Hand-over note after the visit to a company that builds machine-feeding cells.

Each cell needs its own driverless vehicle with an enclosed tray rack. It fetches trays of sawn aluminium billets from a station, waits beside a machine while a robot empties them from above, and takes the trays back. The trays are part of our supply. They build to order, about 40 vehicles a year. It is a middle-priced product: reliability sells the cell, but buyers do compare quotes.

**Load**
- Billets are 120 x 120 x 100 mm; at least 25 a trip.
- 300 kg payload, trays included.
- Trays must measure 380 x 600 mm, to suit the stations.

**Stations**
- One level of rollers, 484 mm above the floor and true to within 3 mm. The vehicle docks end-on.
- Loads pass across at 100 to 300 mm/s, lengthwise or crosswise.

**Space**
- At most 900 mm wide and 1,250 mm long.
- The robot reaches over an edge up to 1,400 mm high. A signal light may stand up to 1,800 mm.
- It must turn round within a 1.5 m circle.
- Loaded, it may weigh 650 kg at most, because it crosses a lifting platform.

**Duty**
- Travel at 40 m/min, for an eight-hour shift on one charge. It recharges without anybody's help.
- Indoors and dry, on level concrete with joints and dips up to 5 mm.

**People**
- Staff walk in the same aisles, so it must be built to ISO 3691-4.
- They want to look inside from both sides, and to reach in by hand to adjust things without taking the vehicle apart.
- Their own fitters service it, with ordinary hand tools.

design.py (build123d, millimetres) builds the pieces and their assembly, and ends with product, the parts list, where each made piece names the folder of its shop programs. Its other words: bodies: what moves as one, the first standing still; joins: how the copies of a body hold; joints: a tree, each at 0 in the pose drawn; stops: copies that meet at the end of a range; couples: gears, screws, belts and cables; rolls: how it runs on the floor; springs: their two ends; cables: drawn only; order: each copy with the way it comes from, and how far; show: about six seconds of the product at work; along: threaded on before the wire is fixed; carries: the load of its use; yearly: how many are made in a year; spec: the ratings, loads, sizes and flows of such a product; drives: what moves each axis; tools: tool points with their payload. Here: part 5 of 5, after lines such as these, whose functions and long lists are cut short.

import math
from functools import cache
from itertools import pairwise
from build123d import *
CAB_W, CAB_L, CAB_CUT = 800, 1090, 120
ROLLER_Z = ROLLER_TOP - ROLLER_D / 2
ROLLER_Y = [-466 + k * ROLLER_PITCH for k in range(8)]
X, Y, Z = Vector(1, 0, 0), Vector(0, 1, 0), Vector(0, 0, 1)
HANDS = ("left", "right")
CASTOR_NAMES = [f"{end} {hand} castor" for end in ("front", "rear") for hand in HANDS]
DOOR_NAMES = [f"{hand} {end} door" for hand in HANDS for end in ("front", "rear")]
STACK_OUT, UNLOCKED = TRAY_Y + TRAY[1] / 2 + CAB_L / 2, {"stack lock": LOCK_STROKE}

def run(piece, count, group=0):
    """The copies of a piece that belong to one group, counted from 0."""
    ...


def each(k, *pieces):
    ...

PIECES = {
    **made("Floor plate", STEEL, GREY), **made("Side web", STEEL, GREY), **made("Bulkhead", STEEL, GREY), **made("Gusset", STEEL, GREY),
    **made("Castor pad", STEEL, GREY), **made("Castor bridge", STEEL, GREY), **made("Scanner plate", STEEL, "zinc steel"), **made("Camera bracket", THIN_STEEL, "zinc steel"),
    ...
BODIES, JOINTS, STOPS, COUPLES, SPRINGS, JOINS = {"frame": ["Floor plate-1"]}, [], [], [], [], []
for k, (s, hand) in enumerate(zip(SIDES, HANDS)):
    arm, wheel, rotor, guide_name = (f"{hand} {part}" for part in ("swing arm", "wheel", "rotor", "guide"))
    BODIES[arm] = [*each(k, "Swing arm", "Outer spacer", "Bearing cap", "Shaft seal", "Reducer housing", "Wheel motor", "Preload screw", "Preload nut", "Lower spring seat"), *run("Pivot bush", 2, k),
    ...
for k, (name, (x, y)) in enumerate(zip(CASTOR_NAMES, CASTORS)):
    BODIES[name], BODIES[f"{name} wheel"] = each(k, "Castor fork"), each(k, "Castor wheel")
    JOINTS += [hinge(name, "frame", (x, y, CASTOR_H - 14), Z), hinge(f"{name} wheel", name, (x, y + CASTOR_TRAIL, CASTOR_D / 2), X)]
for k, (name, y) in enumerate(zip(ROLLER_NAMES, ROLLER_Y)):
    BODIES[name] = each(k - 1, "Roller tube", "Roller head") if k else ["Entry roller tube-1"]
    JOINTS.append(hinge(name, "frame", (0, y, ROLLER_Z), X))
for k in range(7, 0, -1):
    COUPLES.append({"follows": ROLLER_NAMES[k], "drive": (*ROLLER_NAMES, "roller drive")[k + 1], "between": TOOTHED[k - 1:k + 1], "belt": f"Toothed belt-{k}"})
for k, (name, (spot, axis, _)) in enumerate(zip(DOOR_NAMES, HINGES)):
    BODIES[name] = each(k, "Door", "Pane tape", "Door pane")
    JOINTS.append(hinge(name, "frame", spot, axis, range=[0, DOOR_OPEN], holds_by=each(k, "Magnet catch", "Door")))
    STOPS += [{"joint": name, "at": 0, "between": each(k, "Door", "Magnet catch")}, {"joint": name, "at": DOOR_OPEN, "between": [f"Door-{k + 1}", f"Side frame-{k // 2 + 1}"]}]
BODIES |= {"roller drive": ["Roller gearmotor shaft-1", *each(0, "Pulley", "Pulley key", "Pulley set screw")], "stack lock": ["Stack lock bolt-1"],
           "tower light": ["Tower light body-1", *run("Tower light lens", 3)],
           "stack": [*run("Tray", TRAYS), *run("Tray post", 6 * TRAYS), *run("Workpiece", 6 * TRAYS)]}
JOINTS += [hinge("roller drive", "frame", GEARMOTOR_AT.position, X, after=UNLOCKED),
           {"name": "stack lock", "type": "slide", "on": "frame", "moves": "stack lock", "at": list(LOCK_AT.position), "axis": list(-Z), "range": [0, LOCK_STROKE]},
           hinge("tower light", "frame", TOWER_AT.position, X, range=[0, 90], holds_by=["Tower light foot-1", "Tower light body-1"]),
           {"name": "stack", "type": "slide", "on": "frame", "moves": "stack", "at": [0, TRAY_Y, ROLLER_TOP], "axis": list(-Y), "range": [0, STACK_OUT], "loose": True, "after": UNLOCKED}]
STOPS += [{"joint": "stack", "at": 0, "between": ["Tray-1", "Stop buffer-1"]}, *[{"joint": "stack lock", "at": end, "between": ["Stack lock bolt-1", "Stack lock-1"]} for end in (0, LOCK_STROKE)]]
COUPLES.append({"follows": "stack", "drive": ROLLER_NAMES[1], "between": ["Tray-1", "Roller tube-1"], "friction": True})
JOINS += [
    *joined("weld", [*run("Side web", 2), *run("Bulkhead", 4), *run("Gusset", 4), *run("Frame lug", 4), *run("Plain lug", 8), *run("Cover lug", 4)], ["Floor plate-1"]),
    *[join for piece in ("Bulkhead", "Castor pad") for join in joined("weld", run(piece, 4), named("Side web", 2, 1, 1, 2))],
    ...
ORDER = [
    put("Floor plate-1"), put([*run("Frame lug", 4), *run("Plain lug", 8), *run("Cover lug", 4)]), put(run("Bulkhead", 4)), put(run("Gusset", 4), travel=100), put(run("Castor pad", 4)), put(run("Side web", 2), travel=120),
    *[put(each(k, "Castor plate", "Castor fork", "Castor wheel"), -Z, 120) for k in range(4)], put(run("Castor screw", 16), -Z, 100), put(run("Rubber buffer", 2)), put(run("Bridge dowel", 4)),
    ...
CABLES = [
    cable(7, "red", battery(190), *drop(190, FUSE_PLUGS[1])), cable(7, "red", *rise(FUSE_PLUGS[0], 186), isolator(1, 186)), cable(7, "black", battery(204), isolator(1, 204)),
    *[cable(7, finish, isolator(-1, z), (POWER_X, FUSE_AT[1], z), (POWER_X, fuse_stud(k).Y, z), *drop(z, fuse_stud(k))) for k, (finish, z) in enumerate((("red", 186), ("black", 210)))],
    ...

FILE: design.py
product = {
    "name": "Roller-deck AGV with enclosed tray rack",
    "yearly": 40,
    "pieces": PIECES, "bodies": BODIES, "joins": JOINS, "joints": JOINTS, "stops": STOPS, "couples": COUPLES, "springs": SPRINGS,
    "drives": [*[{"joint": f"{hand} wheel", "by": each(k, "Wheel motor", "Wheel motor rotor"), "rated": 35, "peak": 100, "speed": 400, "brake": True} for k, hand in enumerate(HANDS)],
               {"joint": "roller drive", "by": ["Roller gearmotor-1", "Roller gearmotor shaft-1"], "rated": 8, "peak": 12, "speed": 700, "brake": True},
               # The solenoid only pulls the bolt down; its own spring raises it
               {"joint": "stack lock", "by": ["Stack lock-1", "Stack lock bolt-1"], "rated": 8, "peak": 20, "speed": 120}],
    # It travels with the closed end ahead, and backs up to a station with the open end at 0.3 m/s. A scanner watches each end; the flank sensors watch the strips between their fields,
    # and a turn on the spot starts only with all of them clear. The fields shrink with the safe speed, and still reach past the deck in the last 180 to a station, at 0.1 m/s.
    # The safety edges are for feet and low things under the scan planes. Starts are ramped to 0.5 m/s2 and a protective stop to 0.8; fully loaded the tyres grip to 0.96 even in a dip, and empty the castors stay down to 2.8.
    "rolls": {"along": list(-Y), "wheels": [*[[f"{hand} wheel", f"Tyre-{k + 1}"] for k, hand in enumerate(HANDS)], *[[f"{name} wheel", f"Castor wheel-{k + 1}"] for k, name in enumerate(CASTOR_NAMES)]]},
    # The load's weight goes through the rollers' axes.
    "tools": [{"on": "Roller tube-4", "at": [0, ROLLER_Y[4], ROLLER_Z], "payload_kg": 300}],
    "carries": [{"on": run("Roller tube", 6), "newtons": 2950}],
    "cables": CABLES,
    "order": ORDER,
    "show": [{"move": {"roll": 450}, "seconds": 1.5}, {"light": True, "seconds": 0.2}, {"move": UNLOCKED, "seconds": 0.2}, {"move": {"roller drive": 720}, "seconds": 1.4},
             {"move": {"roller drive": 0}, "seconds": 1.4}, {"move": {"stack lock": 0}, "seconds": 0.2}, {"move": {"roll": 0}, "seconds": 1}, {"move": {name: 80 for name in DOOR_NAMES[:2]}, "seconds": 1}],
    "spec": {"size": [CAB_W, CAB_L, 1600], "grams": 335000, "volts": 48, "watts": 300, "run_hours": 8},
}
